Subject: robot vacuum with mop for our web shop

We sell household appliances online and need a round robot vacuum that also mops, for flats with hard floors and low rugs. Plan for 60,000 a year. It should leave the maker at about 45 dollars, because our buyers compare prices first. One button and our infrared remote are enough.

It has to pass under furniture 90 mm off the floor and between chair legs 380 mm apart, and weigh at most 3.5 kg dry. The rating we have registered is 14.4 V and 55 W. We want 3,500 Pa of suction, 0.25 m/s, 90 minutes on the quiet setting and 30 on the strongest. It holds 300 mL of dirt and 400 mL of water. One filling should last an hour, and nothing may drip on parquet while the robot stands. It must climb 6 mm door strips, turn away from furniture at no more than 5 N, and stay off stairs. IEC 60335-2-2 applies.

Our dock exists. Its two sprung contacts are 80 mm apart, 48 mm out from the face that the robot's nose meets, and rise to 12 mm above the floor. They give 19 V and 0.6 A. Our mop carrier hooks into two 6 mm holes, 108.6 mm apart, and its cloth lies under the belly ahead of them.

Most returns come from hair-bound brushes, cracked containers and batteries that arrive flat. Buyers must be able to clear the main brush and change the filter without tools. The robot ships ready to use, may lie six months in a warehouse, and its carton gets dropped from 0.8 m.

The maker moulds plastics and assembles small appliances. Its moulds can have side slides but no lifters, and the line works with hand screwdrivers.

**Design reasoning**

## What the floor asks of it

With 3.0 kg dry and 0.45 kg of water, the robot weighs 33.8 N. Three cases size it.

- **Door strip, 6 mm.** With a full tank each wheel carries 15.4 N. A 70 mm wheel meets the edge with a lever of √(35² − 29²) = 19.6 mm, so it needs 0.30 N m.
- **Furniture.** At 0.275 m/s it brings ½ × 3.45 × 0.275² = 0.13 J.
- **Full suction.** The motors' ratings add up to 36 + 9 + 2 × 3 + 2 × 1 + 0.5 = 53.5 W, which leaves 1.5 W of the 55 W for electronics.

## Fitting everything under 90 mm

The wheel sets the height: 70 mm of tyre, 1.2 of clearance and a 1.8 hood roof reach 73. The deck's top is at 76.5 and the lid's at 80. The hood's rear corner sets the width. It reaches 160 mm from the centre, and with clearance and a 3 mm wall the body's radius becomes 168. The bumper's rib makes it 341 mm across.

| Choice | Taken | Alternative | Why it loses |
|---|---|---|---|
| Finding its way | gyro, bumper, infrared eyes | laser turret, about 18 high | under 90 mm it leaves a 72 mm body, too low for these wheels; it also strains the 45 dollars |
| Bin and tank | bin behind the roller, tank at the tail | tank in the middle, bin at the tail | better balance, but dirt would travel some 100 mm through a duct that hair can block |
| Wetting | small pump | wicks | wicks go on feeding the cloth while the robot stands |
| Wheel springs | weaker than the wheel load | stronger | the body would rise on its arms and lift the mouth off the floor |

Battery and fan go in front to balance the tank. By estimate, the dry centre of mass lies 8 mm ahead of the axle. A full tank takes it 10 to 12 mm behind, so a tail roller carries up to 33.8 × 12 / 133 = 3 N. That roller hangs 1.5 mm above the floor when the robot is level.

## Wheels that drop and climb

Each wheel sits on an arm that swings about its own motor's axis. The arm drops 28°, or 53.9 × sin 28° = 25 mm. The spring pulls 16 N on a 24.5 mm horn, which gives 16 × 24.5 / 53.9 = 7.3 N at the tyre. The dry load is 13.6 N, so the arm rests on its stop; it would do so even at 11 N.

| Axis | Duty | Reduction | Power against motor |
|---|---|---|---|
| Wheel | 0.17 N m, 75 rpm | 60.9:1 | 1.3 of 3 W |
| Roller | 0.035 N m, 1,200 rpm | 6.2:1 | 4.4 of 9 W |
| Side brush | 0.025 N m, 160 rpm | 31.4:1 | 0.4 of 1 W |

The wheel's driver limits current to 0.65 A, against 0.3 A in normal running. If torque follows current, that gives 0.17 × 0.65 / 0.3 = 0.37 N m for the 0.30 needed. The last acetal pinion then sees 30 N, or 30 / (4.5 × 0.8 × 0.3) = 28 MPa in bending. The axle runs in two bronze bushes. The wheel's load alone puts about 20 N on the inner one, which is 20 / (5 × 2.5) = 1.6 MPa.

Brushed motors serve the price. Only the fan is brushless, since it turns at 25,000 rpm.

## From the mouth to the fan

Air and dirt enter the bin straight behind the roller, through a 90 × 11 mm window. A rubber flap closes it when the air stops. The bin's front wall leans 5°, so it meets its two foam seals only at the end of its way down and doesn't scrub them. The fan's 56 mm wheel has a tip speed of 73 m/s. Its 4,000 Pa is then 0.62 of ρu², which a small blower can reach.

## Water that stays in

A self-closing valve in the tank's front wall plugs on to a spigot. The pump gives 2 to 6 mL/min, has an anti-drip valve and feeds four holes above the cloth. At 6 mL/min, 450 mL lasts 75 minutes.

## A bumper that feels a chair leg

Two sprung levers push the bumper out with about 3 N together, rising to about 4 N after its 4 mm. They take only some 0.014 J of the 0.13 J. The stops take the rest.

## Pieces and how they are made

At 60,000 a year moulds pay for nearly every shape. Walls draft 0.6°, and side openings lie where a slide can reach.

| Pieces | Material | Process |
|---|---|---|
| Chassis, shell, lid, panel, guard, bumper | ABS; the bumper's infrared band is tinted PC | injection moulding |
| Bin, tank, their lids, handle | clear PC, for sight of the contents and for drops | injection moulding; tank cover welded |
| Wheel arms, roller housing and gearcase | PA6-GF30, stiff at the shafts | injection moulding |
| Gears | acetal and PA6 | injection moulding |
| Motor pinions | brass | cut, then pressed on |
| Tyres | TPE | moulded over the wheel |
| Brush hubs | TPU | moulded over the bristles |
| Bin seal | silicone | compression moulding |
| Air seals | foam | die cutting |
| Axles and stem | steel | cold heading |
| Charging pads | nickel-plated brass | stamping |

Motors, blower, pump, valve, battery pack, switches and bushes are bought. Wheel and side brush motors share one pinion.

## Leads that are hard to swap

One main board lies over the front half, with sockets round its edges. A 0.1 A drop switch plugged into the roller's output could short the pack. The drop switches, pump and nose receiver therefore have three-way plugs, unlike their neighbours. Some like plugs remain, such as drop switches and pump, or fan and wheels. Lead length and position alone keep those apart, so colours on plugs and board must still be added. The main switch has a two-way plug and the pack a three-way one, since a swap of the two could short the pack. The hoses are 3 × 5 mm silicone on bends of 8 mm.

## Building and opening it

The chassis takes sensors, caster and bumper levers, then roller drive, side brush drives, fan, duct, water parts, wheel modules, board and tank. The finished top goes on with six screws from below, then the bumper, battery, roller, guard and side brushes.

For cleaning, two latches free the guard. The roller slides 4.6 mm sideways off its drive and drops out. The filter cassette lifts out by a tab. Each side brush has one screw. The battery cover's two screws hide under the guard.

## Check against the brief

- **Height 90, width 380 mm:** met, 80 (82 at the nose when a full tank tips it back) and 341, or 364 over the soft side bristles.
- **Dry mass 3.5 kg:** met on the estimate of 3.0; to be weighed.
- **14.4 V, 55 W:** met on paper, to be measured. The motors' ratings leave 1.5 W for electronics, but the expected currents, 2.5 + 0.7 + 2 × 0.3 + 2 × 0.1 = 4.0 A, would make 58 W. So the controller holds the fan to 55 − 22 − 2 = 31 W, with 2 for pump and electronics.
- **0.25 m/s:** met, 0.275.
- **3,500 Pa:** to be tested. At 31 W the fan makes 4,000 × (31 / 36)^(2/3) = 3,600, which leaves only 100 for leakage; if that is too little, a more efficient blower is needed.
- **Dirt 300 mL:** met by volume, about 148 × 82 × 30 mm = 364 mL under the filter. Spread level, 300 mL lies 25 mm deep and buries the inlet, 8 to 19 mm above the bin's floor. The inlet must rise unless the air packs dirt well back; pick-up with a nearly full bin is to be tested.
- **Water 400 mL, one hour:** met, 450 mL and 75 minutes.
- **No drips:** to be tested.
- **Runtime:** the pack's 3,500 mAh cells hold 50 Wh. At 55 W that is 55 minutes, met. For 90 minutes the quiet setting may draw 50 / 1.5 = 33 W, of which wheels, roller and side brushes would take 22 at the currents above. The controller then holds the fan to 33 − 22 − 2 = 9 W. That drains the whole pack, so 90 minutes isn't shown: currents and usable capacity must be measured, and pick-up is to be tested. Cells of 2,600 mAh cost less, but hold 37 Wh and would leave the fan only 25 − 22 − 2 = 1 W. The larger ones take at least 3.5 / 0.49 = 7 hours to charge.
- **6 mm strip:** to be tested. Torque has a fifth in hand, but the tyre also needs a grip of tan 34° = 0.68. The side brush hubs hang only 2 to 3 mm above the floor and the guard's centre bar 5.3, so both strike the strip once the caster is past it. Both must be raised, or shown to ride over it unharmed. Low rugs are to be tested too.
- **5 N touch:** met for a slow touch straight ahead, about 4 at full travel. Missed in a hit at full speed, where the bumper reaches its stops, unless the infrared eyes slow the robot first. When they see furniture, the controller brings it down to 0.05 m/s, well below √(2 × 0.014 / 3.45) = 0.09 m/s, since the wheels push on until a lever trips; whether they see dark or thin legs in time is to be tested. Legs they miss call for more sensors, since stopping within 5 N takes 0.13 / 5 = 0.026 m. At 45° off the nose the bumper, which slides straight back and rocks by only half a degree, may need 4 / cos 45° = 5.7 N; its trip point must be worked out.
- **Stairs:** three sensors look down at the front; to be tested. None looks down behind, so reversing relies on short moves and the drop switches. With a full tank those may trip too late, so the controller lets the robot back up only over floor that it has just crossed. It leaves the dock backward, so the instructions keep the dock well away from stairs. The risk stays open until a sensor looks down at the tail too.
- **Mop carrier:** met, 6 mm holes 108.6 apart.
- **Dock:** to be tested. The pads lie 80 apart, 48 behind the nose and 9.2 above the floor, which presses the contacts in by 2.8, but with the bumper pushed right in, the contacts stand only 0.2 mm inside the pads' edges, so the robot docks gently, at 0.05 m/s.
- **One button, remote:** one start button, met. The receivers take 38 kHz; whether the remote sends that must be asked of the web shop.
- **Cleaning without tools:** met for roller and filter. Hair in the bearings and falls of bin and tank are to be tested.
- **Six months' storage:** a slide switch cuts the pack off; its own discharge is to be tested, and the charge at dispatch set by it.
- **Carton drop, IEC 60335-2-2:** to be tested.
- **Slides but no lifters, hand screwdrivers:** met. Nibs with 0.25 mm lips over the comb's ends would have to be forced out of the bin lid's mould, by 0.25 / 1.75 = 14%, more than PC stands. So the lid has only a straight peg, which two sprung bars in the comb grip; their hold is to be tested.
- **45 dollars:** not costed. Gyro steering, brushed motors and the shared pinion serve it; the larger cells count against it.

design.py (build123d, millimetres) builds the pieces and their assembly, and ends with product, the parts list, where each made piece names the folder of its shop programs. Its other words: bodies: what moves as one, the first standing still; joins: how the copies of a body hold; joints: a tree, each at 0 in the pose drawn; stops: copies that meet at the end of a range; couples: gears, screws, belts and cables; followers: pushed along until they touch; rolls: how it runs on the floor; springs: their two ends; cables: drawn only; order: each copy with the way it comes from, and how far; show: about six seconds of the product at work; along: threaded on before the wire is fixed; bends: pressed aside as the other moves; limbs: a latch, tab or flap that bends as part of its piece; yearly: how many are made in a year; spec: the ratings, loads, sizes and flows of such a product; turn: leaves its place by turning; drives: what moves each axis; tools: tool points with their payload. Part 1 of 5:

FILE: design.py
"""Round robot vacuum and mop. X points to its right, Y forward, Z up from the floor."""
import collections
import functools
import math

from build123d import *


# ---- Mouldings and fastenings
HULL, WALL, THIN, CASE_WALL = 3, 2.5, 2, 1.5
DRAFT, UNDRAFTED = 0.6, 3  # degrees; walls up to this depth stand straight
GAP, SEAT, TIGHT, BOND = 0.3, 3, 0.02, 0.1  # play, depth of a seat, and its squeeze or its room for glue, a side
BOSS_R, PILOT_R, CLEAR_R = 3, 1.16, 1.6  # ST2.9 thread-forming screws
SMALL_BOSS_R, SMALL_PILOT_R, SMALL_CLEAR_R = 2.3, 0.88, 1.25  # ST2.2
POST_R, WASHER_T = 2.1, 0.5  # a post that a screw and an M2.5 washer cap
BARB, HOOK_T, HOOK_W, HOOK_LEDGE, LEAD_IN = 0.8, 1.1, 10, 23, 0.3
DIRECTOR_H, DIRECTOR_W, DIRECTOR_ANGLE = 0.35, 0.7, 33  # the ridge that an ultrasonic weld melts, drawn as moulded

# ---- Body
BODY_R, NOSE_R, CONE_R, WING_R = 168, 156.5, 139, 165.5
BELLY, RIM_LOW, RIM, DECK, TOP = 10, 18.5, 20, 76.5, 80
FLOOR, CEILING = BELLY + HULL, DECK - HULL
RECESS, RAISED = 16, 18.5  # the raised floor over the guard and the outlet plate
CHEEK_Y, CHEEK_SLOPE = -4, 0.75  # the slanted faces behind the bumper's ends
SHOULDER = [(167.5, 70), (162.8, 74.2), (161.5, 74.5), (160.6, 76.2), (159.8, DECK), (159, DECK)]
GUTTER, GUTTER_R, GUTTER_UNDER = 75, (150.1, 158), 72.3  # the groove between deck and shoulder, in which a finger gets under the lid
DECK_R, LEDGE = 148.5, CEILING - 0.3
RIB_T, FLOOR_RIBS = 1.8, [(78, 146, -73, 31), (78, 108, -50, 19.5), (78, 108, -28, 25), (146, 157, -45, 25), (146, 153, -58, 25), (100, 128, 46, 22), (87, 122, 70, 22), (87, 107, 109, 22)]  # (from x, to x, y, top)
SHELL_SCREWS, SHELL_JOINT, WELL_R = [(159.7, -8), (140, -76), (47, 138)], 58, 3.6

# ---- Lid, front panel, disc and button
LID_R, LID_UNDER, SEAM_Y, SEAM = 154, 77, 53, 0.8
LID_EDGE, LID_RELIEF_R = 78.2, (141, 146)  # the rim's underside stands clear of the deck
DISC_R, DISC_Y = 40.3, 79.5
BUTTON_Y, BUTTON_L, BUTTON_W, BUTTON_FLOOR, BUTTON_FLANGE, BUTTON_TRAVEL, STEM_END = 88.5, 38, 20, 74.1, 75.5, 0.8, 66.1
TACT_W, TACT_H, TACT_TOP, TACT_TRAVEL = 6, 3.6, 5, 0.3  # 6 x 6 x 5 tactile switch
HINGE_X, HINGE_W, HINGE_Y, HINGE_Z, TRUNNION_R, TRUNNION_L = 96, 11, 68, 75, 1.75, 18
NECK_R, NECK_DEPTH, NECK_LOW, SPOKE_FOOT, SPOKE_BACK, LID_OPEN = HINGE_Y - SEAM_Y + SEAM / 2, 7, 56.4, 4, 2, 97
PANEL_SCREWS, DISC_SCREW, CUP_FLOOR = [(109, 59), (83, 59), (52, 121)], (27, 80), 73
LID_PADS = [(112, -62), (-112, -62), (0, -138)]
SWITCH_AT, PORT_AT, OVAL_L, OVAL_W, SWITCH_TRAVEL = (66.5, 44), (-64.5, 44), 23, 11, 5
SWITCH_BODY, SWITCH_TOP, SWITCH_EAR, SWITCH_EAR_T, SWITCH_STEM = (16, 7, 7), 69, 13.5, 0.5, 76
FLANK_Y, FLANK_Z, FLANK_L, FLANK_H = -93.5, 47, 20.6, 13

# ---- Bumper and sensors
BUMPER_END, BUMPER_TRAVEL, BUMPER_ROCK, ROCK_TRAVEL, FLANGE_R = 5, 4, 0.5, 1.5, 152.5
BAND_R, BAND_T, BAND_LOW, BAND_HIGH = 168.7, 2.5, 36, 67
RAIL_IN, RAIL_R, RIB_R, RIB_Z, RIB_START = 166.8, 169.8, 171.5, 27, 6
STRIP_IN, STRIP_LOW, STRIP_SCREW_R, STRIP_ANGLES = NOSE_R + BUMPER_TRAVEL, 17, 163.3, (5.6, 46.4, 73.1)
SHELF_R, SHELF_LOW, SHELF, SHELVES, RIM_KNEE, STOP_R = 162.5, 20.6, 22.4, [(14, 35), (52.5, 65.8)], 18, 164  # the shelves lie over the strip, from angle to angle
APRON_R, APRON_LOW, APRON_TOP = 159.7, 15.1, 16.7  # between the shelves, the belly runs on under the strip
SCALLOP_R, SCALLOP_BLEND, SCALLOP_FLOOR, GUSSET_REACH = 9, 12, 154.7, (158.2, 157.3, 156.5)
TAB_ANGLES, TAB_W, TAB_R, TAB_LOW, TAB_GROOVE = (12.4, 67.4), 8, (154.2, 160.1), 14, 1.1
LEVER_AT, LEVER_TIP_R, LEVER_TIP_ANGLE, LEVER_LOW, LEVER_Z, LEVER_SEAT, LEVER_POST = (60, 139), 3, 60, 23.3, 26.3, 22.6, 28.2
LEVER_SPRING_X, LEVER_SPRING_Y, FLAG_Y, FLAG_W = 76, (121, 136.5), 124.5, 2.1
INTERRUPTER, BUMP_BOARD_Z, BUMP_SCREW_X, BUMP_PEG_X, BUMP_WIRES_X = (6, 12, 7), 33.6, 11, 6, -5.7  # it hangs from its board, astride the lever's flag
FRONT_WALLS, EXHAUST_ANGLES = [(4, 35), (51.5, 56), (78.5, 88)], (149, 152, 155, 158, 161, 164, 167, 170)
EYE_ANGLES, EYE_R, EYE = [18 + 16 * k for k in range(10)], 149.5, (9, 5, 5)
CARRIER_TOP, CARRIER_IN, CARRIER_SCREW_R, CARRIER_ANGLES = 49, 142.5, 146, (26, 58, 122, 154)
EYE_BOARD_R, EYE_BOARD_TAB_R, EYE_SOCKET_R, EYE_SOCKET_ANGLES, UPRIGHT_SOCKET = (141.5, 153.4), 136, 139.4, (50, 130), (4.5, 6)
BLIND_L, BLIND_H, BLIND_X = 12.6, 6.5, 5.2  # the two chambers before each pair
RECEIVER, RECEIVER_X = (6, 4, 7), 132.5
CLIFF_R, CLIFF_ANGLES, CLIFF_L, CLIFF_W, CLIFF_FACE, CLIFF_SEAT = 147.3, (23, 90, 157), 23, 10, 14, 19.5
CLIFF_BOARD_Z, CLIFF_SCREW_X, CLIFF_WIRES_X = 21.3, 16.5, 8.1
PAD_AT, PAD_L, PAD_W, PAD_T, PAD_FACE, PAD_TAB = (40, 123.3), 26, 8, 0.4, 9.2, 2.5

# ---- Gearing: (teeth of the pinion, teeth of the wheel, module) from the motor on
WHEEL_STAGES = [(10, 28, 0.5), (14, 36, 0.5), (13, 39, 0.6), (11, 31, 0.8)]
BRUSH_STAGES = [(10, 56, 0.5), (10, 56, 0.5)]
ROLLER_STAGES = [(10, 44, 0.5), (12, 34, 0.6), (34, 17, 0.6)]
SHIFT, BACKLASH, PRESSURE_ANGLE = 0.3, 0.06, 20
CASE_H, GEAR_L, GEAR_W, GEAR_SPIGOT, PINION_L = 11, 9.2, 3.8, 0.4, 4.4
GEAR_LOW, PIN_R, PIN_SEAT_R, PIN_L, PIN_FLOOR, PIN_BOSS, TIP_ROOM = CASE_WALL + 0.15, 1, 0.993, 12, 0.6, 1.7, 0.45
GEAR_PIN_SEAT_R, BRUSH_PIN_L, BRUSH_PIN_LOW = 0.99, 14, -2
CENTRE_TRIM = 0.1  # shafts of module 0.5 stand so much closer, since the teeth push them apart by their play
Motor = collections.namedtuple("Motor", "r length boss_r shaft_r screw_r thread pitch pinion_bore")
WHEEL_MOTOR = Motor(12.2, 30.8, 3.2, 1, 8.5, 3, 0.5, 2)  # size 370: M3 at 17 mm
BRUSH_MOTOR = Motor(16, 19.5, 3.1, 1, 8.5, 2.5, 0.45, 2)  # size 500: M2.5 at 17 mm
ROLLER_MOTOR = Motor(13.85, 38, 5, 1.15, 8, 2.5, 0.45, 2.38)  # size 385: M2.5 at 16 mm; its pinion is reamed 3/32"
MOTOR_SHAFT_L = 6.8

# ---- Wheel modules
TRACK, TYRE_R, TYRE_W, HUB_R, LUGS, AXLE_Y = 242, 35, 17, 31, 18, 3
ARM_X, ARM_ARCH, DROP = 130, 10, 28
SLEEVE_R, JOURNAL_R, SLEEVE_L, HORN, HORN_R = 15, 13.8, 19.6, (-4, 24.5), 3.5
AXLE_R, AXLE_HEX, AXLE_HEAD, AXLE_END_R, AXLE_END, BUSH_R, AXLE_BOSS_L = 2.5, 7, 2.6, 2.2, -16.5, 4, 5.5
AXLE_TOP, AXLE_TIP, BUSH_L = GEAR_LOW + GEAR_L - 0.1, 13.3, 2.5
OPENING_X, OPENING_Y = (110.5, 132, 144.7), (-39, 20.6, 39)
HOOD_X, HOOD_Y, HOOD_FOOT, HOOD_LOW, HOOD_TOP = (108, 134, 147), (-70, 24, 41.5), 26, 55.4, 73
HOOD_WALL, HOOD_SCREWS, SPRING_X, SPRING_POST_Y = 1.8, [(102.5, -22), (152.5, -26), (140.5, 30)], 137.3, 19
SPRING_HOOK, SPRING_MOUTH = 3.15, 5.3  # from a post's axis to the spring's end; the gap by which its hook goes over the horn
PIVOT_BOSS, AXLE_CAP_CHAMFER = 2.35, 0.8  # the boss sets the arm's end float in its hood
DROP_SWITCH, DROP_PLUNGER, DROP_PRESSED, DROP_SPARE = (5.8, 12.8, 6.5), (2.8, 1.4), 0.9, 0.5  # subminiature microswitch, which trips at 0.4
DROP_HOOK_W, DROP_HOOK_T, DROP_BARB = 3, 1.35, 0.5
CAM_ANGLE, CAM_END_R, CAM_RIM = 15, 6, 3  # the cam behind the horn
ENCODER_GAP, BOARD_T, ENCODER_TAB, TAG_INSET, TAG_HOLE_R = 1.2, 1.6, 22, 2.5, 0.75

# ---- Side brushes
BRUSH_AT, BRUSH_REACH, BRUSH_HUB_R, BRUSH_Z, BRUSH_ANGLES = (106, 91.5), 76, 11, 6, (-13, 68)
BRUSH_CASE_Z, BRUSH_SHAFT_R, BRUSH_SQUARE, BRUSH_SEAT, BRUSH_NECK = 22.6, 4, 5, 7.2, 10.2
BRUSH_EARS = {1: [(-14.5, -13), (9.5, 19)], -1: [(14, -17.6), (9.5, 19)]}  # (back, outward); the left ones keep out of the fan's exhaust
TUFT_R, TUFT_FROM, SOCKET_END, TUFT_DIP, TUFT_Z = 1.6, 11.5, 18, 12, 6.3

# ---- Roller and guard
ROLLER_Y, ROLLER_R, CORE_R, CORE_END, ROLLER_END = 22.5, 20.5, 10, 78, 81
CORE_BORE_R, PLUG_R = 7.2, 11
ROW_ANGLES, CHEVRON, CHEVRON_L = (-39, 141), 80, 77  # each row winds back so far from the middle to both ends
ROW_FIRST, ROW_PITCH, ROW_TUFTS, ROW_HOLE_R = 4.2, 5, 15, 1.5  # tufts in half a row; the middle is bare for the guard's bar
PILE_R, PILE_ASIDE, PILE_ARC = 11, 32, 42  # a strip of pile lies either side of each row
TROUGH_R, TROUGH_X, THROAT_X = 21.5, 82, 49
INLET = (-45, 45, 29, 40)
CAP_W, CAP_X, CAP_POCKET_X = 13.6, (-91, -82.5), -99.5
STUB_SEAT, STUB_GROOVE, STUB_GROOVE_R, CAP_LIP_R = 6.3, (13.8, 15.1), 1.2, 1.25
CAP_BORE_R, CAP_LIP_Z = 1.7, ROLLER_END - STUB_SEAT + sum(STUB_GROOVE) / 2
HEAD_SCREWS, HEAD_LUGS, PUMP_SCREW = [(68, 49), (-74, 49), (-93, 3)], [(26.5, 5.5), (-20, 17)], (-93, 43)
IDLER_ANGLE, DOG_AF, DOG_L, DOG_SHAFT_R, DOG_PIN_L, DOG_PIN_SEAT = 60, 5.5, 4.6, 3.5, 8, 5
DOG_BUSH_R, DOG_BUSH_L, DOG_BUSH_LOW, END_BUSH_R = 5, 4, 0.9, 3
ROLLER_SHIFT = DOG_L  # with the guard off, the roller slides so far to the left and drops out
GUARD, GUARD_LOW, MOUTH = (-101.4, 85, -8, 52.7), 7, (-80, 80, 3.3, 41.5)
LATCH_X, LATCH_Y, LIP_SCREWS, HOOK_CATCH = 36.5, 49.3, [(-71.5, -4), (0, -4), (71.5, -4)], HOOK_LEDGE + 0.1
# Snap hooks: (from x, to x, y of the outer face, way of the barb, z of the root, slope of the barb's underside)
GUARD_HOOKS = [(-97, -88, GUARD[2] + 0.1, -1, GUARD_LOW, 0), (80.3, 84.7, GUARD[2] + 0.1, -1, BELLY, 0), *[(x - HOOK_W / 2, x + HOOK_W / 2, LATCH_Y, 1, BELLY, 1) for x in (LATCH_X, -LATCH_X)]]
SCOOP, SCOOP_RIM, SCOOP_DEPTH, SCOOP_TOP = (-17, 17, 47.6, 55.3), 1, 6, 17.1
CHANNEL_X, CHANNEL_Y, CHANNEL_ROOF, CHANNEL_RIB_T = 83.5, (42.9, 45.8), 12.5, 2
CHANNEL_RIBS = [(11, 1), (24.7, -1), (46.5, 1), (60.5, -1)]  # (x, way that its front end leans)

# ---- Front bay, caster, fan and duct
BAY, BAY_TOP = (-85, 85, 53, 112), 26
TOE_X, TOE_W, TOE_L, COVER_SCREW, COVER_LUG_W = 73, 12, 2.3, (55, 50), 10  # the guard hides the cover's two screws
BATTERY_BOX, BATTERY_TOP, BATTERY_AT, PACK_L, PACK_W = (12.6, 85.3, 55.5, 95.5), 53, (49.7, 76.3), 70, 37.5  # 2 x 2 18650 cells, in a box 2.5 to 2.7 larger
SPACER, SPACER_T, SPACER_Z = (-12, 12, -7.5, 7.5), 2.5, 32.5  # foam on the pack's back and left end takes up its tolerance
CASTER_Y, CASTER_WELL_R, CASTER_CUP_R, CASTER_R, CASTER_W, TRAIL = 120, 21, 18.5, 12, 18.6, 8
SKID_LOW, SKID_NOSE = 3.5, 11.5  # the fork's cheeks are ramps that lift the nose on to a sill
CUP_PLATE, CUP_HUB, CASTER_CEILING, CASTER_BOSS, STEM_R = 25, 30, 30.8, 42, 2
STEM_HEAD_R, STEM_HEAD, STEM_GROOVE, CLIP_R, CLIP_GROOVE = 3.3, 1.2, CASTER_BOSS + 0.5, 1.6, 0.65  # groove to DIN 6799, 3.2
FAN_MOUNT_R, BATTERY_PAD = 30.5, (-30, 30, -12, 12)
FAN_AT, FAN_R, FAN_LOW, FAN_TOP, FAN_EYE_R, FAN_HOLE_R, FAN_EAR_R, FAN_EAR_ANGLE = (-47, 82), 35, 28, 42, 14, 25.5, 39, -10
DUCT_FLOOR, DUCT_LOW, DUCT_TOP, DUCT_MOUTH, DUCT_X, DUCT_R = 44, 45.8, 57, 68, (-55, 25), 22
OUTLET, SEAL_T, SEAL_FITTED, SEAL_W = (-50, 20, 57, 64), 3.5, 2.6, 3
DUCT_PEGS, DUCT_PROPS = [(-40, 12), (12, 12)], [HEAD_SCREWS[1], (-68.8, 119.3)]
FAN_CABLE_HOLE, BATTERY_CABLE_HOLE, PACK_SOCKET_AT = (0, 90), (36, 104), (60, 104)
FAN_PLUG_HOLE, PACK_PLUG_HOLE = (16, 8), (14, 10)  # the PH and VH plugs pass through

# ---- Bin
BIN, BIN_LOW, BIN_FLANGE, BIN_RIM, BIN_TOP, BIN_WALL = (-76, 76, -93, -4.5), 19, 71.7, 74.7, 76.3, 1.6
BIN_SLOPE, FLAP_T, FLAP_LAP = 5, 0.5, 2  # degrees
BIN_WELL_JOINT, FILTER_LOW, FILTER_SEAL, FILTER_RIBS_Y, BIN_LEGS_Y = 45, 51, 56.5, (-22, -78), (-36, -72)
FILTER_TOP, PACK_TOP, FILTER_FRONT, FILTER_TAB_W, FILTER_TAB_TOP = 66, 61, (-15.8, -12.6), 22, 71.7
FILTER_CLIP, FILTER_CLIP_TOP, CLIP_FOOT, CLIP_PEG, CLIP_PEG_R = (-69.2, -62.8, -21, -11.3), 71.5, (-66, -54.5, -21.5, -15.5), (-66, -14), 1.15
HANDLE_X, HANDLE_Y, HANDLE_Z, HANDLE_T, HANDLE_BAR, PEG_R, PEG_L, BIN_LEDGE, POCKET_X = 80.5, -48, 74, 3, 7, 1.15, 2.2, 69.4, 84
KNUCKLE_X, KNUCKLE_Z, KNUCKLE_R, KNUCKLE_W, KNUCKLES_Y, BIN_LID_OPEN = 78.2, 74.3, 2, 6.6, (-22, -76), 98
LOOP_Y, LOOP_W, LOOP_T, LOOP_LOW, LOOP_CATCH, LOOP_LIP, LOOP_BEND = -72, 16, 1.4, 62, 64.5, 2.3, 6  # the bin lid's latch
BIN_LID_FLOOR, COMB_PEG, COMB_PEG_R = 73.8, (0, -52), 1.85
CATCH, CATCH_NOSE, CATCH_TRAVEL, CATCH_POST, CATCH_SPRING_Y = (-21, 21, -113, -97), 2.4, 2.5, (12, -103), (-115.7, -102)
CATCH_WING, CATCH_NOTCH_X, CATCH_FENCE_X = 2.7, 15, (2.3, 3.7)

# ---- Water
PLATE, PLATE_TAB_X, PLATE_SCREWS = (-79, 79, -111, -11.5), 55, [(70.3, -97.3), (0, -100.5), (-70.3, -97.3)]
PLATE_CUP, WATER_Y, WATER_PITCH, FEED_AT = 14.5, -44, 40, (22, -103.5)
TANK_X, TANK_FRONT, WING_X, WING_FRONT, KEEL_X = 126.1, -111.3, 93, -82, 63.9
TANK_LOW, TANK_RIM, TANK_TOP, TANK_WALL = 20.3, 64, 66, 1.6
GRIP_R, GRIP_X, GRIP_TOP, GRIP_CORNER = (136, 153), 46, 19, 4
EAR_X, EAR_Y, EAR_R, EAR_BACK, EAR_CORNER, EAR_TOP, EAR_HOLE_Y, EAR_HOLE_R = 54.3, -104, 8, -122.5, 6.5, 15.3, -101.5, 3
TAIL_Y, TAIL_Z, SMALL_ROLLER_R, SMALL_ROLLER_W = -130, 5, 3.5, 8
TANK_LATCH_X, TANK_LATCH_Y, TANK_LATCH_LOW, TANK_LATCH_TRAVEL, LATCH_SPRING_AT, LATCH_SEAT, LATCH_RIM = 21, -156.4, 35, 3.5, (0, -161.5), 22, 2
VALVE_X, VALVE_Y, VALVE_Z, VALVE_EAR, VALVE_SEAT, FILL_AT, FILL_TAB = -25, -123, 24, 8.5, 19, (80, -127.5), 13
VALVE_R, VALVE_PAD, O_RING, O_RING_Y = 3.5, 3.4, (5.5, 1), -113.2
RING_LEAD, RING_LEAD_ANGLE, RING_LEAD_ROUND = 0.9, 20, 0.3  # the O-ring's lead-in, after ISO 3601-2
SPIGOT_R, SPIGOT_END, SPIGOT_RING, SPIGOT_RING_Y, SPIGOT_LEAD, VALVE_BORE_R = 1.95, -117.3, (2.5, 1), -115, 0.7, 2.05
ELBOW_Y, PUMP_X, PUMP_Z, PUMP_Y, HOSE_X, HOSE_Z = -105, -94, 41, -4, -84.5, (36, 46)
ELBOW_SCREW, ELBOW_LUG, NOZZLE_R = (VALVE_X + 9, ELBOW_Y), 25, 1.75

# ---- Main board, with its side-entry JST sockets, VH for the pack's current and PH for the rest: (edge, place along it, plug)
BOARD, BOARD_Z, BOARD_SCREWS = (-75, 75, 41, 116), 59, [(56, 61), (56, 91), (-70, 47), (-70, 110)]
SOCKET_H, PLUG_OUT = 4.8, 2
Plug = collections.namedtuple("Plug", "series ways")
PH2, PH3, PH4, PH6, PH8, VH2, VH3 = *[Plug("PH", ways) for ways in (2, 3, 4, 6, 8)], Plug("VH", 2), Plug("VH", 3)
SERIES_SIZES = {"PH": (2, 6.25, 7.6, SOCKET_H, 2), "VH": (3.96, 12.45, 14.5, 8.5, 10)}  # pitch, mouth to pins, depth, height, amperes a pin
# The drop switches, the pump and the nose receiver have three ways, and the main switch has two, so that their leads can't be swapped with their neighbours'
SOCKETS = {
    "right wheel": ("rear", 33, PH6), "roller": ("rear", 20.5, PH2), "right drop": ("rear", 12, PH3), "right receiver": ("rear", 1.5, PH4),
    "left receiver": ("rear", -20, PH4), "left drop": ("rear", -30.5, PH3), "left wheel": ("rear", -43, PH6),
    "switch": ("right", 60, VH2), "right brush": ("right", 80, PH2), "right cliff": ("right", 90, PH4), "right eyes": ("right", 105, PH8),
    "pump": ("left", 58, PH3), "left brush": ("left", 80, PH2), "left cliff": ("left", 90, PH4),
    "right bump": ("front", 58, PH4), "battery": ("front", 43, VH3), "dock": ("front", 30, PH2), "nose cliff": ("front", 16, PH4),
    "nose receiver": ("front", 4, PH3), "fan": ("front", -12, PH6), "left eyes": ("front", -38, PH8), "left bump": ("front", -58, PH4),
}


# ---- Sketches
def polar(r, angle, about=(0, 0)):
    return about[0] + r * math.cos(math.radians(angle)), about[1] + r * math.sin(math.radians(angle))


def pair(*points):
    """Each point and its image on the left side."""
    return [(side * x, y) for x, y in points for side in (1, -1)]


def grown(box, by):
    return box[0] - by, box[1] + by, box[2] - by, box[3] + by


def around(at, length, width):
    return at[0] - length / 2, at[0] + length / 2, at[1] - width / 2, at[1] + width / 2


def rect(x0, x1, y0, y1, r=0):
    with BuildSketch() as s, Locations(((x0 + x1) / 2, (y0 + y1) / 2)):
        RectangleRounded(abs(x1 - x0), abs(y1 - y0), r) if r else Rectangle(abs(x1 - x0), abs(y1 - y0))
    return s.sketch


def disc(r, at=(0, 0)):
    with BuildSketch() as s, Locations(tuple(at)):
        Circle(r)
    return s.sketch


def discs(r, points):
    return [disc(r, at) for at in points]


def outline(*corners):
    """A polygon; a corner's third number is its radius."""
    with BuildSketch() as s:
        Polygon(*[c[:2] for c in corners], align=None)
        for c in corners:
            if len(c) > 2:
                fillet(s.vertices().sort_by_distance((c[0], c[1], 0))[0], c[2])
    return s.sketch


def hexagon(across_flats):
    with BuildSketch() as s:
        RegularPolygon(across_flats / 2, 6, major_radius=False)
    return s.sketch


def belt(a, ra, b, rb):
    """Two circles and the tangents that join them."""
    way, lean = math.degrees(math.atan2(b[1] - a[1], b[0] - a[0])), math.degrees(math.acos((ra - rb) / math.dist(a, b)))
    with BuildSketch() as s:
        with BuildLine():
            first = ThreePointArc(polar(ra, way + lean, a), polar(ra, way + 180, a), polar(ra, way - lean, a))
            second = ThreePointArc(polar(rb, way - lean, b), polar(rb, way, b), polar(rb, way + lean, b))
            Line(first @ 1, second @ 0)
            Line(second @ 1, first @ 0)
        make_face()
    return s.sketch


def oval(at, length, width, angle=0):
    return belt(polar((width - length) / 2, angle, at), width / 2, polar((length - width) / 2, angle, at), width / 2)


def sector(r0, r1, a0, a1):
    with BuildSketch() as s:
        with BuildLine():
            inner, outer = CenterArc((0, 0), r0, a0, a1 - a0), CenterArc((0, 0), r1, a0, a1 - a0)
            Line(inner @ 0, outer @ 0)
            Line(inner @ 1, outer @ 1)
        make_face()
    return s.sketch


def fence(box, wall=1.2):
    """A wall that locates a bought part of that plan."""
    return rect(*grown(box, BOND + wall)) - rect(*grown(box, BOND))


def twin(*sketches):
    """Each sketch and its image on the left side."""
    return [s for one in sketches for s in (one, one.mirror(Plane.YZ))]


def radial(r, angle):
    """A place on a circle, with Y pointing outward."""
    return Rot(0, 0, angle - 90) * Pos(0, r)


# ---- Features: each extrudes its sketches from one height to another, narrowing by the draft as it goes
def lean(depth):
    return depth * math.tan(math.radians(DRAFT))


def drafted(start, end, *sketches, angle=None, on=Plane.XY):
    angle = (DRAFT if abs(end - start) > UNDRAFTED + 0.01 else 0) if angle is None else angle
    way, solids = Vector(0, 0, math.copysign(1, end - start)), []
    for face in [f for s in sketches for f in s.faces()]:
        solid = extrude(Pos(0, 0, start) * face, abs(end - start), dir=way, mode=Mode.PRIVATE).solid()
        if angle:
            solid = solid.draft([f for f in solid.faces() if abs(f.normal_at().Z) < 0.5], Plane((0, 0, start), z_dir=way), angle)
        solids.append(on.location * solid)
    return solids


def boss(start, end, *sketches, **how):
    add(drafted(start, end, *sketches, **how))


def pocket(start, end, *sketches, **how):
    add(drafted(start, end, *sketches, **how), mode=Mode.SUBTRACT)


def trim(start, end, sketch, **how):
    add(drafted(start, end, sketch, **how), mode=Mode.INTERSECT)


def across(x0, x1, profile):
    """A profile in (y, z), extruded along X."""
    return drafted(x0, x1, profile, angle=0, on=Plane.YZ)[0]


def along(y0, y1, profile):
    """A profile in (x, z), extruded along Y."""
    return drafted(-y0, -y1, profile, angle=0, on=Plane.XZ)[0]


def turned(*profile, arc=(0, 360), at=(0, 0)):
    """A profile in (r, z), revolved about an upright axis."""
    return Pos(*at) * Rot(0, 0, arc[0]) * revolve(Plane.XZ * outline(*profile), Axis.Z, arc[1] - arc[0], mode=Mode.PRIVATE).solid()


def lead_in(z, way, r, at=(0, 0)):
    """Chamfers the mouth of a bore that runs up (1) or down (-1) from z."""
    add(turned((0, z), (r + LEAD_IN, z), (r - LEAD_IN, z + way * 2 * LEAD_IN), (0, z + way * 2 * LEAD_IN), at=at), mode=Mode.SUBTRACT)


def energy_director(z, way, plan):
    """A weld's ridge on the face at z. plan(inset) is the joint's outline, so far inside the ridge's middle."""
    boss(z, z + way * DIRECTOR_H, plan(-DIRECTOR_W / 2) - plan(DIRECTOR_W / 2), angle=DIRECTOR_ANGLE)


def snap_hook(x0, x1, y, way, root, slope):
    """An upright arm whose outer face lies at y, with a barb toward way and a lead-in above it. A sloped barb lets go when pulled."""
    back, tip, catch = y - way * HOOK_T, y + way * (GAP + BARB), HOOK_CATCH
    side = outline((back - way * lean(catch + 4 - root), root), (y - way * lean(catch - root), root), (y, catch - slope * GAP), (tip, catch + slope * BARB), (tip, catch + slope * BARB + 0.4),
                   (y - way * 0.4, catch + 4), (back, catch + 4))
    pocket(root, root + THIN + 0.1, rect(x0 + 0.05, x1 - 0.05, y - way * 0.4, y + way), angle=0)
    add(across(x0, x1, side) & drafted(root, catch + 5, rect(x0, x1, y - 4, y + 4))[0])


# ---- Gears
def tip_radius(count, module, shift):
    return module * (count / 2 + shift + (0.9 if shift > 0 else 1))


def teeth(count, module, shift):
    """An involute gear's outline, with a tooth on +X."""
    pressure, involute = math.radians(PRESSURE_ANGLE), lambda a: math.tan(a) - a
    base, tip, root = module * count / 2 * math.cos(pressure), tip_radius(count, module, shift), module * (count / 2 + shift - 1.25)
    half = lambda r: math.degrees((math.pi / 2 + 2 * shift * math.tan(pressure) - BACKLASH / module) / count + involute(pressure) - involute(math.acos(min(base / r, 1))))
    foot = base if base > root + 0.05 else root
    radii, edges = (foot, (foot + tip) / 2, tip), []
    for middle in (360 * k / count for k in range(count)):
        rise, fall = [polar(r, middle - half(r)) for r in radii], [polar(r, middle + half(r)) for r in radii[::-1]]
        gap = [polar(root, middle + half(foot)), polar(root, middle + 360 / count - half(foot))]
        edges += [Edge.make_three_point_arc(*rise), Edge.make_line(rise[2], fall[0]), Edge.make_three_point_arc(*fall), Edge.make_line(*gap)]
        if foot > root:
            edges += [Edge.make_line(fall[2], gap[0]), Edge.make_line(gap[1], polar(foot, middle + 360 / count - half(foot)))]
    return Face(Wire(edges))


def centres(stage):
    return (stage[0] + stage[1]) * stage[2] / 2 - (CENTRE_TRIM if stage[2] == 0.5 else 0)


def ratio(stages):
    return math.prod(wheel / pinion for pinion, wheel, _ in stages)


def meshed(stages, axes, output=0):
    """The angle of each shaft, from the motor on, at which the teeth mesh."""
    angles = [output]
    for (pinion, wheel, _), a, b in reversed(list(zip(stages, axes, axes[1:]))):
        way = math.degrees(math.atan2(a[1] - b[1], a[0] - b[0]))
        angles.insert(0, way + 180 + ((way - angles[0]) * wheel / 360 % 1 - 0.5) * 360 / pinion)
    return angles


def train(stages, first, ways):
    axes = [first]
    for stage, way in zip(stages, ways):
        axes.append(polar(centres(stage), way, axes[-1]))
    return axes


def case_radii(stages, motor):
    return [motor] + [tip_radius(wheel, module, -SHIFT if wheel > pinion else SHIFT) + TIP_ROOM + CASE_WALL for pinion, wheel, module in stages]


# Shafts in each gearcase's own plan, from the motor on
ARM_FALL = -math.degrees(math.asin(centres(WHEEL_STAGES[1]) * math.sin(math.radians(ARM_ARCH)) / centres(WHEEL_STAGES[3])))
ARM_AXES, ARM_RADII = train(WHEEL_STAGES, (0, 0), (0, ARM_ARCH, 0, ARM_FALL)), case_radii(WHEEL_STAGES, SLEEVE_R)
ARM_EARS = [HORN, polar(ARM_RADII[2] + 1.4, 100, ARM_AXES[2]), polar(ARM_RADII[4] + 1.4, 40, ARM_AXES[4])]
PIVOT_Y = AXLE_Y - ARM_AXES[-1][0]
HORN_ANGLE, CAM_R = math.degrees(math.atan2(HORN[1], HORN[0])), math.hypot(*HORN) + HORN_R
HORN_STOP = PIVOT_Y + polar(CAM_R - HORN_R, HORN_ANGLE - DROP)[0] + HORN_R
BRUSH_AXES, BRUSH_RADII = train(BRUSH_STAGES, (2 * centres(BRUSH_STAGES[0]), 0), (180, 180)), case_radii(BRUSH_STAGES, 13)
IDLER_AT = polar(centres(ROLLER_STAGES[2]), IDLER_ANGLE)
ROLLER_GEAR_AT = polar(centres(ROLLER_STAGES[1]), 90, IDLER_AT)
ROLLER_MOTOR_TURN = math.degrees(math.asin(IDLER_AT[0] / centres(ROLLER_STAGES[0])))
ROLLER_AXES = [polar(centres(ROLLER_STAGES[0]), 90 + ROLLER_MOTOR_TURN, ROLLER_GEAR_AT), ROLLER_GEAR_AT, IDLER_AT, (0, 0)]
ROLLER_RADII = case_radii(ROLLER_STAGES, 13)
ROLLER_EARS = [polar(ROLLER_RADII[0] + 1.4, 25, ROLLER_AXES[0]), polar(ROLLER_RADII[2] + 1.8, 165, IDLER_AT), polar(ROLLER_RADII[2] + 1.4, -25, IDLER_AT)]
SPRING_Z, DROP_SWITCH_AT, DROP_SWITCH_Z = TYRE_R + HORN[1], (ARM_X - 0.5, PIVOT_Y + HORN[0] - DROP_PLUNGER[1] / 2), HOOD_TOP - HOOD_WALL - DROP_SWITCH[2]
LEVER_TIP = polar(RAIL_IN - LEVER_TIP_R, LEVER_TIP_ANGLE)
SWITCH_SCREWS = [(SWITCH_AT[0] + way * SWITCH_EAR, SWITCH_AT[1]) for way in (1, -1)]
STRIP_SCREWS = pair(*[polar(STRIP_SCREW_R, a) for a in STRIP_ANGLES])
CARRIER_SCREWS = [polar(CARRIER_SCREW_R, a) for a in CARRIER_ANGLES]
CLIFF_SCREWS = [polar(x, a - 90, polar(CLIFF_R, a)) for x in (CLIFF_SCREW_X, -CLIFF_SCREW_X) for a in CLIFF_ANGLES]
BUMP_SCREWS, BUMP_PEGS = (pair((LEVER_AT[0] + x, FLAG_Y)) for x in (BUMP_SCREW_X, BUMP_PEG_X))
EYE_SEAT, EYE_LOW = EYE_R - 0.5, CARRIER_TOP - THIN
FAN_SCREWS = [polar(FAN_EAR_R, FAN_EAR_ANGLE + half_turn, FAN_AT) for half_turn in (0, 180)]
BRUSH_SCREWS = [(s * (BRUSH_AT[0] + BRUSH_EARS[s][k][1]), BRUSH_AT[1] - BRUSH_EARS[s][k][0]) for k in (0, 1) for s in (1, -1)]


# ======== Body
def behind_cheeks(inset=0):
    """All that lies behind the two slanted faces at the bumper's ends."""
    at = lambda x: (x, CHEEK_Y + (BODY_R - abs(x)) * CHEEK_SLOPE - inset * math.hypot(1, CHEEK_SLOPE))
    return outline((-200, -200), (200, -200), at(200), at(140), at(-140), at(-200))


def body_plan(inset=0):
    return disc(NOSE_R - inset) + (disc(BODY_R - inset) & behind_cheeks(inset))


def under_cone(rise=0):
    """What the belly's cone takes away."""
    slope = (RIM_LOW - BELLY) / (BODY_R - CONE_R)
    return turned((CONE_R - 1, BELLY + rise - slope), (BODY_R + 4, RIM_LOW + rise + 4 * slope), (BODY_R + 4, BELLY + rise - slope))


def wheel_opening():
    (x0, x1, x2), (y0, y1, y2) = OPENING_X, OPENING_Y
    return outline((x0, y0, 2), (x2, y0, 2), (x2, y1, 2), (x1, y1, 1), (x1, y2, 2), (x0, y2, 2))


def hood_plan(inset=0):
    (x0, x1, x2), (y0, y1, y2), i = HOOD_X, HOOD_Y, inset
    return outline((x0 + i, y0 + i, 4 - i), (x2 - i, y0 + i, 9.5 - i), (x2 - i, y1 - i, 4 - i), (x1 - i, y1 - i), (x1 - i, y2 - i, 3.5 - i), (x0 + i, y2 - i, 3.5 - i))


def plate_plan(more=0):
    x0, x1, y0, y1 = grown(PLATE, more)
    return outline((x0, y1, 1.5), (x0, y0 + 9, 4), (x0 + 11, y0), (x1 - 11, y0), (x1, y0 + 9, 4), (x1, y1, 1.5))


def cliff_plan(more=0):
    x0, x1, y0, y1 = grown(around((0, 0), CLIFF_L, CLIFF_W), more)
    return outline((x0, y0), (x1, y0), (x1, y1, 2.5 + more), (x0, y1, 2.5 + more))


def toe_windows():
    return twin(rect(TOE_X - TOE_W / 2 - 0.5, TOE_X + TOE_W / 2 + 0.5, BAY[3] - 4.5, BAY[3] + WALL + 0.9))


def lug_notches():
    x = COVER_SCREW[0]
    return twin(rect(x - COVER_LUG_W / 2 - GAP, x + COVER_LUG_W / 2 + GAP, BAY[2] - 1, BAY[2] + WALL + 1))


def ear_notch():
    """Room in the bay's roof for the left brush case's inner ear."""
    return rect(*around(BRUSH_SCREWS[1], 8.2, 9))


def plate_tabs(more=0):
    return twin(rect(PLATE_TAB_X - 6 - more, PLATE_TAB_X + 6 + more, PLATE[3] - 2 - more, PLATE[3] + GAP + 0.1))


def scallops(more=0):
    """Room for the bumper strip's six screw bosses."""
    return discs(SCALLOP_R + more, pair(*[polar(SCALLOP_FLOOR + SCALLOP_R, a) for a in STRIP_ANGLES]))


def between_shelves(r0, r1, start):
    (a0, a1), (b0, b1) = SHELVES
    return [*twin(sector(r0, r1, start, a0), sector(r0, r1, a1, b0)), sector(r0, r1, b1, 180 - b1)]


def aprons():
    """Each scallop runs out into the apron's edge."""
    with BuildSketch() as s:
        add(disc(APRON_R) - scallops())
        fillet(s.vertices().filter_by(lambda v: v.Y > 1 and abs(math.hypot(v.X, v.Y) - APRON_R) < 0.01), SCALLOP_BLEND)
    return [s.sketch & part for part in between_shelves(NOSE_R - 1, BODY_R, STRIP_ANGLES[0])]


def guard_notches(more=0):
    """A nail gets at the guard's two front corners."""
    return [rect(*grown((x - 1.4, x + 1.4, 42, GUARD[3]), more)) for x in (GUARD[0] - 1.2, GUARD[1] + 1.2)]


def scoop_hollow():
    return rect(*grown(SCOOP, SCOOP_RIM + GAP), 2.5 + SCOOP_RIM + GAP)


def gearcase_notch():
    return rect(TROUGH_X - 1, TROUGH_X + CASE_H + CASE_WALL + 1, ROLLER_Y - 9.5, ROLLER_Y + 11.5)

@functools.cache
def make_chassis():
    foot, seat = BELLY + 1, BELLY + THIN
    with BuildPart() as chassis:
        # Dished floor, cut back for the bumper in front and the tank behind
        add(turned((0, BELLY), (BODY_R, BELLY), (BODY_R, RIM), (BODY_R - 3.7, RIM), (CONE_R - 0.4, FLOOR), (0, FLOOR)))
        trim(0, RIM + 1, body_plan() - (rect(-TANK_X - 0.8, TANK_X + 0.8, -200, -100) - disc(WING_R)), angle=0)
        boss(foot, RIM, (body_plan() - body_plan(WALL)) & rect(-200, 200, CHEEK_Y - 3, 12))
        # Front rim, with the shelves that the bumper strip runs under, its forward stops, and the fork that guides the bumper's nose
        add(turned((NOSE_R - WALL, foot), (NOSE_R, foot), (NOSE_R, RIM_KNEE), (NOSE_R - 0.06, SHELF), (NOSE_R - WALL + 0.13, SHELF), arc=(4, 176)))
        boss(foot, SHELF, *[backing & sector(0.9 * NOSE_R, NOSE_R - 1, 4.1, 175.9) for backing in scallops(WALL)])
        shelf = (NOSE_R - 1, RIM_KNEE), (NOSE_R, RIM_KNEE), (NOSE_R + 0.05, SHELF_LOW), (SHELF_R, SHELF_LOW), (SHELF_R, SHELF), (NOSE_R - 1, SHELF)
        add(twin(*[turned(*shelf, arc=arc) for arc in SHELVES]))
        boss(SHELF_LOW, SHELF, *twin(sector(SHELF_R - 1, STOP_R, SHELVES[0][0], SHELVES[0][0] + 1)))
        boss(SHELF, SHELF + 4, *twin(rect(1.35, 3.4, NOSE_R - WALL + 0.2, NOSE_R - 0.15)))
        # Walls behind the bumper, with the exhaust slots on the left; side walls and floor ribs
        walls = [sector(NOSE_R - WALL + 0.14, NOSE_R - 0.08, a + 0.2, b) for a, b in FRONT_WALLS]
        walls[0] += scallops(WALL - 0.2)[0] & sector(0.9 * NOSE_R, NOSE_R - 1, FRONT_WALLS[0][0] + 0.2, FRONT_WALLS[0][1])
        boss(SHELF, CARRIER_TOP - THIN - GAP, *twin(*walls))
        pocket(CARRIER_TOP, SHELF + 4, *[radial(NOSE_R, a) * rect(-2.6, 2.6, -4, 2) for a in EXHAUST_ANGLES])
        boss(RIM - 2, SHELL_JOINT - 2, *twin(sector(BODY_R - 2 * HULL - 0.3, BODY_R - HULL - 0.3, -28, -3.5)))
        for x0, x1, y, top in FLOOR_RIBS:
            boss(foot, top, *twin(rect(x0, x1, y - RIB_T / 2, y + RIB_T / 2)))
        # Raised floor, front bay, battery box and caster well
        boss(foot, RAISED, rect(*grown(GUARD, GAP + WALL), 3) + (plate_plan(GAP + WALL) & rect(-100, 100, PLATE[2], 0)))
        boss(foot, RAISED, *guard_notches(THIN))
        boss(foot, BAY_TOP, rect(BAY[0] - GAP - WALL, BAY[1] + GAP + WALL, BAY[2], BAY[3] + GAP + WALL, 2))
        boss(foot, BATTERY_TOP, rect(*grown(BATTERY_BOX, WALL), 2))
        boss(foot, CASTER_CEILING + WALL, disc(CASTER_WELL_R + WALL, (0, CASTER_Y)))
        boss(CASTER_CEILING, CASTER_BOSS, disc(STEM_R + 2.3, (0, CASTER_Y)))
        # Bin well and tank bay, with flared guides and the ribs that the tank's wings slide on
        well = grown((*BIN[:2], BIN[2] + GAP, BIN[3]), -0.1)
        boss(RAISED - 1, BIN_WELL_JOINT, rect(*grown(well, WALL)[:3], BIN[3] + 1.5, 2) - rect(*well[:3], 5, 3))
        x, y, wing, t = WING_X - 0.1, PLATE[2] - 0.2, WING_FRONT - lean(TANK_RIM - foot) + 0.1, HULL
        boss(foot, TANK_TOP, *twin(outline((KEEL_X + 0.3, y), (x, y), (x, wing), (TANK_X - 0.2, wing), (TANK_X - 0.2, wing - 14), (TANK_X + 0.8, wing - 19), (TANK_X - 0.2 + t, wing - 19), (TANK_X - 0.2 + t, wing + t),
                                           (x - t, wing + t), (x - t, y + t), (KEEL_X + 0.3, y + t))))
        boss(RAISED - 1, TANK_TOP - 0.2, rect(-KEEL_X - 2, KEEL_X + 2, y + 0.15, y + t - 0.15))
        ribs = [rect(x, x + 1.8, -170, (PLATE[2] if x < WING_X else WING_FRONT) + 1) & disc(WING_R - 1) for x in (KEEL_X + 1.3 + 11.5 * k for k in range(6))]
        boss(foot, TANK_LOW - 0.05, *twin(*ribs))
        boss(RAISED, RAISED + SEAT, fence(around((VALVE_X, ELBOW_Y), 8, 6), 1.5))
        boss(RAISED, ELBOW_LUG, disc(SMALL_BOSS_R, ELBOW_SCREW))
        # Ledges of the snap hooks, bosses of the battery cover, and the prop under the duct floor's front post
        boss(RAISED, HOOK_LEDGE, *[rect(x0 - 0.3, x1 + 0.3, y + way * (GAP + 0.05), y + way * (GAP + THIN)) for x0, x1, y, way, *_ in GUARD_HOOKS])
        boss(RAISED - 1, BAY_TOP - 0.2, *twin(disc(BOSS_R, COVER_SCREW) + rect(COVER_SCREW[0] - 1.5, COVER_SCREW[0] + 1.5, COVER_SCREW[1], BAY[2] + 1)))
        boss(foot, DUCT_FLOOR, rect(*around(DUCT_PROPS[1], 3.6, 3.6)))
        boss(foot, HOOK_LEDGE - 1, rect(DUCT_PROPS[1][0] - 0.9, DUCT_PROPS[1][0] + 0.9, BAY[3] + 1, DUCT_PROPS[1][1]))
        # Curbs and bosses of the wheel hoods
        boss(foot, HOOD_FOOT, *twin(hood_plan(-0.15) - hood_plan(THIN), *discs(BOSS_R, HOOD_SCREWS)))
        add([across(side * (HOOD_X[0] - 1), side * (HOOD_X[0] + 3), disc(JOURNAL_R + 0.1, (PIVOT_Y, TYRE_R))) for side in (1, -1)], mode=Mode.SUBTRACT)
        # Wells of the shell screws, and the other bosses
        boss(foot, SHELL_JOINT, *discs(WELL_R + 1.3, pair(*SHELL_SCREWS)))
        boss(foot, BRUSH_CASE_Z, *discs(BOSS_R, BRUSH_SCREWS), *twin(rect(BRUSH_AT[0] - 5, BRUSH_AT[0] + 5, 60, 61.6)))
        boss(BAY_TOP - 1, DUCT_FLOOR, *discs(BOSS_R - 0.1, FAN_SCREWS[:1]))
        boss(foot, DUCT_FLOOR, *discs(BOSS_R, FAN_SCREWS[1:]))
        boss(BATTERY_TOP - 1, BOARD_Z, *discs(BOSS_R, BOARD_SCREWS[:2]), disc(1.6, (BATTERY_BOX[0] + 1, BUTTON_Y)))
        boss(RAISED - 1, 25, *discs(BOSS_R, PLATE_SCREWS))
        # Bumper levers' posts and spring seats; cliff sensor pockets; posts of the sensors' boards
        boss(foot, LEVER_SEAT, *discs(POST_R + 0.9, pair(LEVER_AT)))
        boss(LEVER_SEAT, LEVER_POST, *discs(POST_R, pair(LEVER_AT)))
        x, y = LEVER_SPRING_X, LEVER_SPRING_Y[0] + lean(LEVER_Z - foot) - 0.03
        boss(foot, LEVER_Z + 3.5, *twin(rect(x - 4.2, x + 4.2, y - THIN, y + 5) - rect(x - 2.5, x + 2.5, y, y + 6)))
        boss(foot, LEVER_Z - 2.55, *twin(rect(x - 3, x + 3, y + 2.5, y + 4.3)))
        boss(foot, CLIFF_SEAT, *[radial(CLIFF_R, a) * cliff_plan(1.7) for a in CLIFF_ANGLES])
        boss(foot, BUMP_BOARD_Z, *[belt(screw, SMALL_BOSS_R + 0.1, peg, 1.5) for screw, peg in zip(BUMP_SCREWS, BUMP_PEGS)])
        boss(BUMP_BOARD_Z, BUMP_BOARD_Z + THIN, *discs(PIN_R - 0.1, BUMP_PEGS))
        boss(foot, LEVER_Z + 3, rect(BUMP_SCREWS[1][0] - 1.2, DUCT_PROPS[1][0] + 1.2, DUCT_PROPS[1][1] + 0.3, FLAG_Y - 1.3))  # ties the left post to the duct's prop
        boss(foot, CLIFF_BOARD_Z, *discs(SMALL_BOSS_R, CLIFF_SCREWS))
        # The belly's cone, and the level pads of the side brushes
        add(under_cone(), mode=Mode.SUBTRACT)
        for end in (FLOOR + 3.6, BELLY - 0.7):
            boss(FLOOR - 0.5, end, *discs(BRUSH_HUB_R + 3, pair(BRUSH_AT)), angle=1)
        pocket(BELLY - 1, BELLY + 0.6, *discs(BRUSH_HUB_R + 1, pair(BRUSH_AT)))
        pocket(RIM, FLOOR + 0.3, *discs(BRUSH_HUB_R + 0.8, pair(BRUSH_AT)))
        pocket(FLOOR + 1, BELLY, *discs(BRUSH_SHAFT_R + 2.2, pair(BRUSH_AT)))
        # Scallops at the bumper's screws, the aprons round them, and four ribbed tabs
        pocket(BELLY, APRON_TOP, *scallops(), angle=0)
        pocket(APRON_TOP, CARRIER_TOP, *scallops(), angle=-DRAFT)
        boss(APRON_LOW, APRON_TOP, *aprons())
        boss(APRON_TOP, TAB_LOW, *twin(*[radial(0, a) * rect(-TAB_W / 2, TAB_W / 2, *TAB_R) for a in TAB_ANGLES]))
        groove = rect(*around((TAB_W / 6 + 0.2, TAB_R[1]), TAB_GROOVE, 9.4))
        pocket(TAB_LOW, APRON_LOW + 0.3, *twin(*[radial(0, a) * one for a in TAB_ANGLES for one in twin(groove)]))
        # Hollows of the underside
        pocket(BELLY, RECESS, rect(*grown(GUARD, GAP), 1), plate_plan(GAP + 0.07), *guard_notches())
        caster_wall = disc(CASTER_WELL_R + THIN, (0, CASTER_Y))
        pocket(BELLY, seat, rect(*grown(BAY, GAP), 4) + rect(BAY[0] - GAP, BAY[1] + GAP, BAY[2] - 1, BAY[2] + 5))
        pocket(seat, BAY_TOP - WALL, rect(BAY[0] - GAP, BAY[1] + GAP, BAY[2] + WALL, BAY[3] + GAP - 0.01, 4) - caster_wall - disc(BOSS_R - 0.3, FAN_SCREWS[1]))
        pocket(seat, BATTERY_TOP - THIN, rect(*BATTERY_BOX, 0.8))
        boss(BAY_TOP - WALL + 0.1, seat + GAP, rect(BATTERY_BOX[0] - 2.4, BATTERY_BOX[0] - 0.4, BAY[2] + 1, CASTER_Y - 15))  # parts the pack from the fan's motor
        pocket(BELLY, SCOOP_TOP + 0.2, scoop_hollow())
        x, y = PACK_SOCKET_AT
        boss(BAY_TOP - WALL, BAY_TOP - WALL - SEAT, rect(x - 16.4, x - 1, y - 7.4, BAY[3] + 1) - rect(x - 14.6, x, y - 6, y + 6))
        pocket(BELLY, CASTER_CEILING, disc(CASTER_WELL_R, (0, CASTER_Y)))
        pocket(BELLY, SHELL_JOINT - WALL, *discs(WELL_R, pair(*SHELL_SCREWS)))
        pocket(BELLY - 1, BELLY + 0.9, *twin(rect(*around(PAD_AT, PAD_L + 7, PAD_W + 7), 2.5)))
        boss(BELLY + 1, PAD_FACE + PAD_T, *twin(rect(*around(PAD_AT, PAD_L - 4 * PAD_T, PAD_W))))
        boss(RECESS + 0.5, PLATE_CUP, *discs(BOSS_R, PLATE_SCREWS))
        boss(BELLY, BELLY + 1.7, *twin(rect(PLATE_TAB_X - 6, PLATE_TAB_X + 6, PLATE[3] - 2, PLATE[3] + 1)))
        # Openings: wheels, keel, roller, fan, cliff sensors, pads, hooks and cables
        pocket(BELLY - 1, RIM, *twin(wheel_opening()), angle=0)
        pocket(BELLY - 1, RECESS, rect(-KEEL_X - 0.2, KEEL_X + 0.2, -200, PLATE[2] + 1))
        pocket(RECESS - 0.5, RIM + 0.5, rect(-KEEL_X - 0.1, KEEL_X + 0.1, -200, PLATE[2] - 5))
        trough = rect(-TROUGH_X, TROUGH_X, ROLLER_Y - TROUGH_R, ROLLER_Y + TROUGH_R) + cap_slot() + core_slot()
        latches = twin(rect(LATCH_X - 6, LATCH_X + 6, LATCH_Y - 3, LATCH_Y + GAP))
        hooks = [rect(x0 - 0.4, x1 + 0.4, GUARD[2] - GAP + 0.07, GUARD[2] + 3) for x0, x1, *_ in GUARD_HOOKS[:2]]
        pocket(RECESS - 0.2, RAISED + 0.2, trough, *latches, *hooks, *discs(CLEAR_R, HEAD_SCREWS), disc(5, FEED_AT), *plate_tabs(0.2))
        pocket(RAISED + 1, FLOOR - 0.6, gearcase_notch())
        pocket(BAY_TOP + 0.2, BAY_TOP - WALL - 0.2, disc(FAN_HOLE_R, FAN_AT), rect(*around(FAN_CABLE_HOLE, *FAN_PLUG_HOLE), 1.5), rect(*around(BATTERY_CABLE_HOLE, *PACK_PLUG_HOLE), 1))
        pocket(BAY_TOP + 0.2, seat, *toe_windows())
        pocket(BAY_TOP + 0.2, BRUSH_CASE_Z, ear_notch())
        pocket(seat - 0.5, RECESS, *lug_notches())
        pocket(CASTER_CEILING + WALL + 0.1, CLIFF_SEAT, radial(CLIFF_R, 90) * cliff_plan(0.3))
        pocket(CLIFF_SEAT, CLIFF_SEAT - SEAT, *[radial(CLIFF_R, a) * cliff_plan(BOND) for a in CLIFF_ANGLES])
        pocket(BELLY, CLIFF_SEAT - SEAT, *[radial(CLIFF_R, a) * cliff_plan(0.3) for a in CLIFF_ANGLES])
        slots = [rect(PAD_AT[0] + way * (PAD_L / 2 - 2 * PAD_T), PAD_AT[0] + way * (PAD_L / 2 + 0.5), PAD_AT[1] - PAD_W / 2 - 0.15, PAD_AT[1] + PAD_W / 2 + 0.15) for way in (1, -1)]
        pocket(BELLY, FLOOR + 0.4, *twin(*slots))
        pocket(TANK_TOP, VALVE_Z - 2.5, rect(VALVE_X - 3, VALVE_X + 3, PLATE[2] - 1, PLATE[2] + 3.2))
        # Screw holes and the caster's bore
        pocket(SHELL_JOINT - WALL - 0.2, SHELL_JOINT + 0.2, *discs(CLEAR_R, pair(*SHELL_SCREWS)))
        pocket(CASTER_BOSS, CASTER_CEILING - 0.1, disc(STEM_R + 0.06, (0, CASTER_Y)), angle=0)
        lead_in(CASTER_CEILING, 1, STEM_R + 0.06, (0, CASTER_Y))
        pocket(RECESS, BAY_TOP - 1.3, *discs(PILOT_R, pair(COVER_SCREW)))
        pocket(HOOD_FOOT, HOOD_FOOT - 8.5, *discs(PILOT_R, pair(*HOOD_SCREWS)))
        pocket(BRUSH_CASE_Z, BRUSH_CASE_Z - 7.3, *discs(PILOT_R, BRUSH_SCREWS))
        pocket(DUCT_FLOOR, BAY_TOP, *discs(PILOT_R, FAN_SCREWS))
        pocket(BOARD_Z, BATTERY_TOP - 1, *discs(PILOT_R, BOARD_SCREWS[:2]))
        pocket(ELBOW_LUG, RAISED + 1, disc(SMALL_PILOT_R, ELBOW_SCREW))
        pocket(LEVER_POST, FLOOR + 3, *discs(SMALL_PILOT_R, pair(LEVER_AT)))
        pocket(BUMP_BOARD_Z, BUMP_BOARD_Z - 6, *discs(SMALL_PILOT_R, BUMP_SCREWS))
        pocket(CLIFF_BOARD_Z, FLOOR + 2.5, *discs(SMALL_PILOT_R, CLIFF_SCREWS))
        pocket(PLATE_CUP, 23.5, *discs(PILOT_R, PLATE_SCREWS))
    return chassis.part


def shell_body(hollow=False):
    """The top shell's outside, or the room inside it."""
    low, wall = RIM - hollow, HULL * hollow
    inside = [(164.5, 69), (160.4, GUTTER_UNDER), (DECK_R + 0.3, GUTTER_UNDER), (DECK_R - 0.9, CEILING)]
    shoulder = inside if hollow else [*SHOULDER, (GUTTER_R[1], GUTTER), (GUTTER_R[0], GUTTER), (DECK_R + 0.1, DECK)]
    rear = turned((0, low), (BODY_R + 0.03 - wall, low), *shoulder, (0, DECK - wall)) & drafted(low, TOP, behind_cheeks(wall))[0]
    nose = turned((0, low), (NOSE_R - wall, low), (NOSE_R - wall - lean(LEDGE - low), LEDGE - wall), (DECK_R - wall, LEDGE - wall), (DECK_R - wall - 0.1, DECK - wall), (0, DECK - wall))
    return rear + nose


def handle_pocket(more=0):
    return rect(*grown((-POCKET_X, POCKET_X, BIN[2] - 0.6, BIN[3] + HANDLE_BAR + 1.1), more), 4 + more)


def bin_well():
    """Its rear wall takes the push of the two seals."""
    return rect(*grown((*BIN[:2], BIN[2] + 0.45, BIN[3]), 0.65), 4)


def catch_pocket(more=0):
    x0, x1, y0, _ = grown(CATCH, GAP + more)
    return outline((x0, BIN[2] + 1), (x0, y0 - CATCH_TRAVEL, 7 + more), (x1, y0 - CATCH_TRAVEL, 7 + more), (x1, BIN[2] + 1))


def loop_pocket(more=0):
    """Room for the bin lid's latch."""
    return rect(*grown((BIN[0] - 6.3, BIN[0] + 1, LOOP_Y - LOOP_W / 2 - 1.5, LOOP_Y + LOOP_W / 2 + 1.5), more), 1 + more)


def flank_oval(more=0):
    return oval((FLANK_Y, FLANK_Z), FLANK_L + 2 * more, FLANK_H + 2 * more)


def hinge_slots():
    return twin(rect(HINGE_X - HINGE_W / 2 - 0.4, HINGE_X + HINGE_W / 2 + 0.4, SEAM_Y - 11, HINGE_Y + SPOKE_FOOT + 0.6, 1))


def catch_slots():
    return [belt((x, y - 0.1), POST_R + 0.1, (x, y - CATCH_TRAVEL + 0.1), POST_R + 0.1) for x, y in pair(CATCH_POST)]
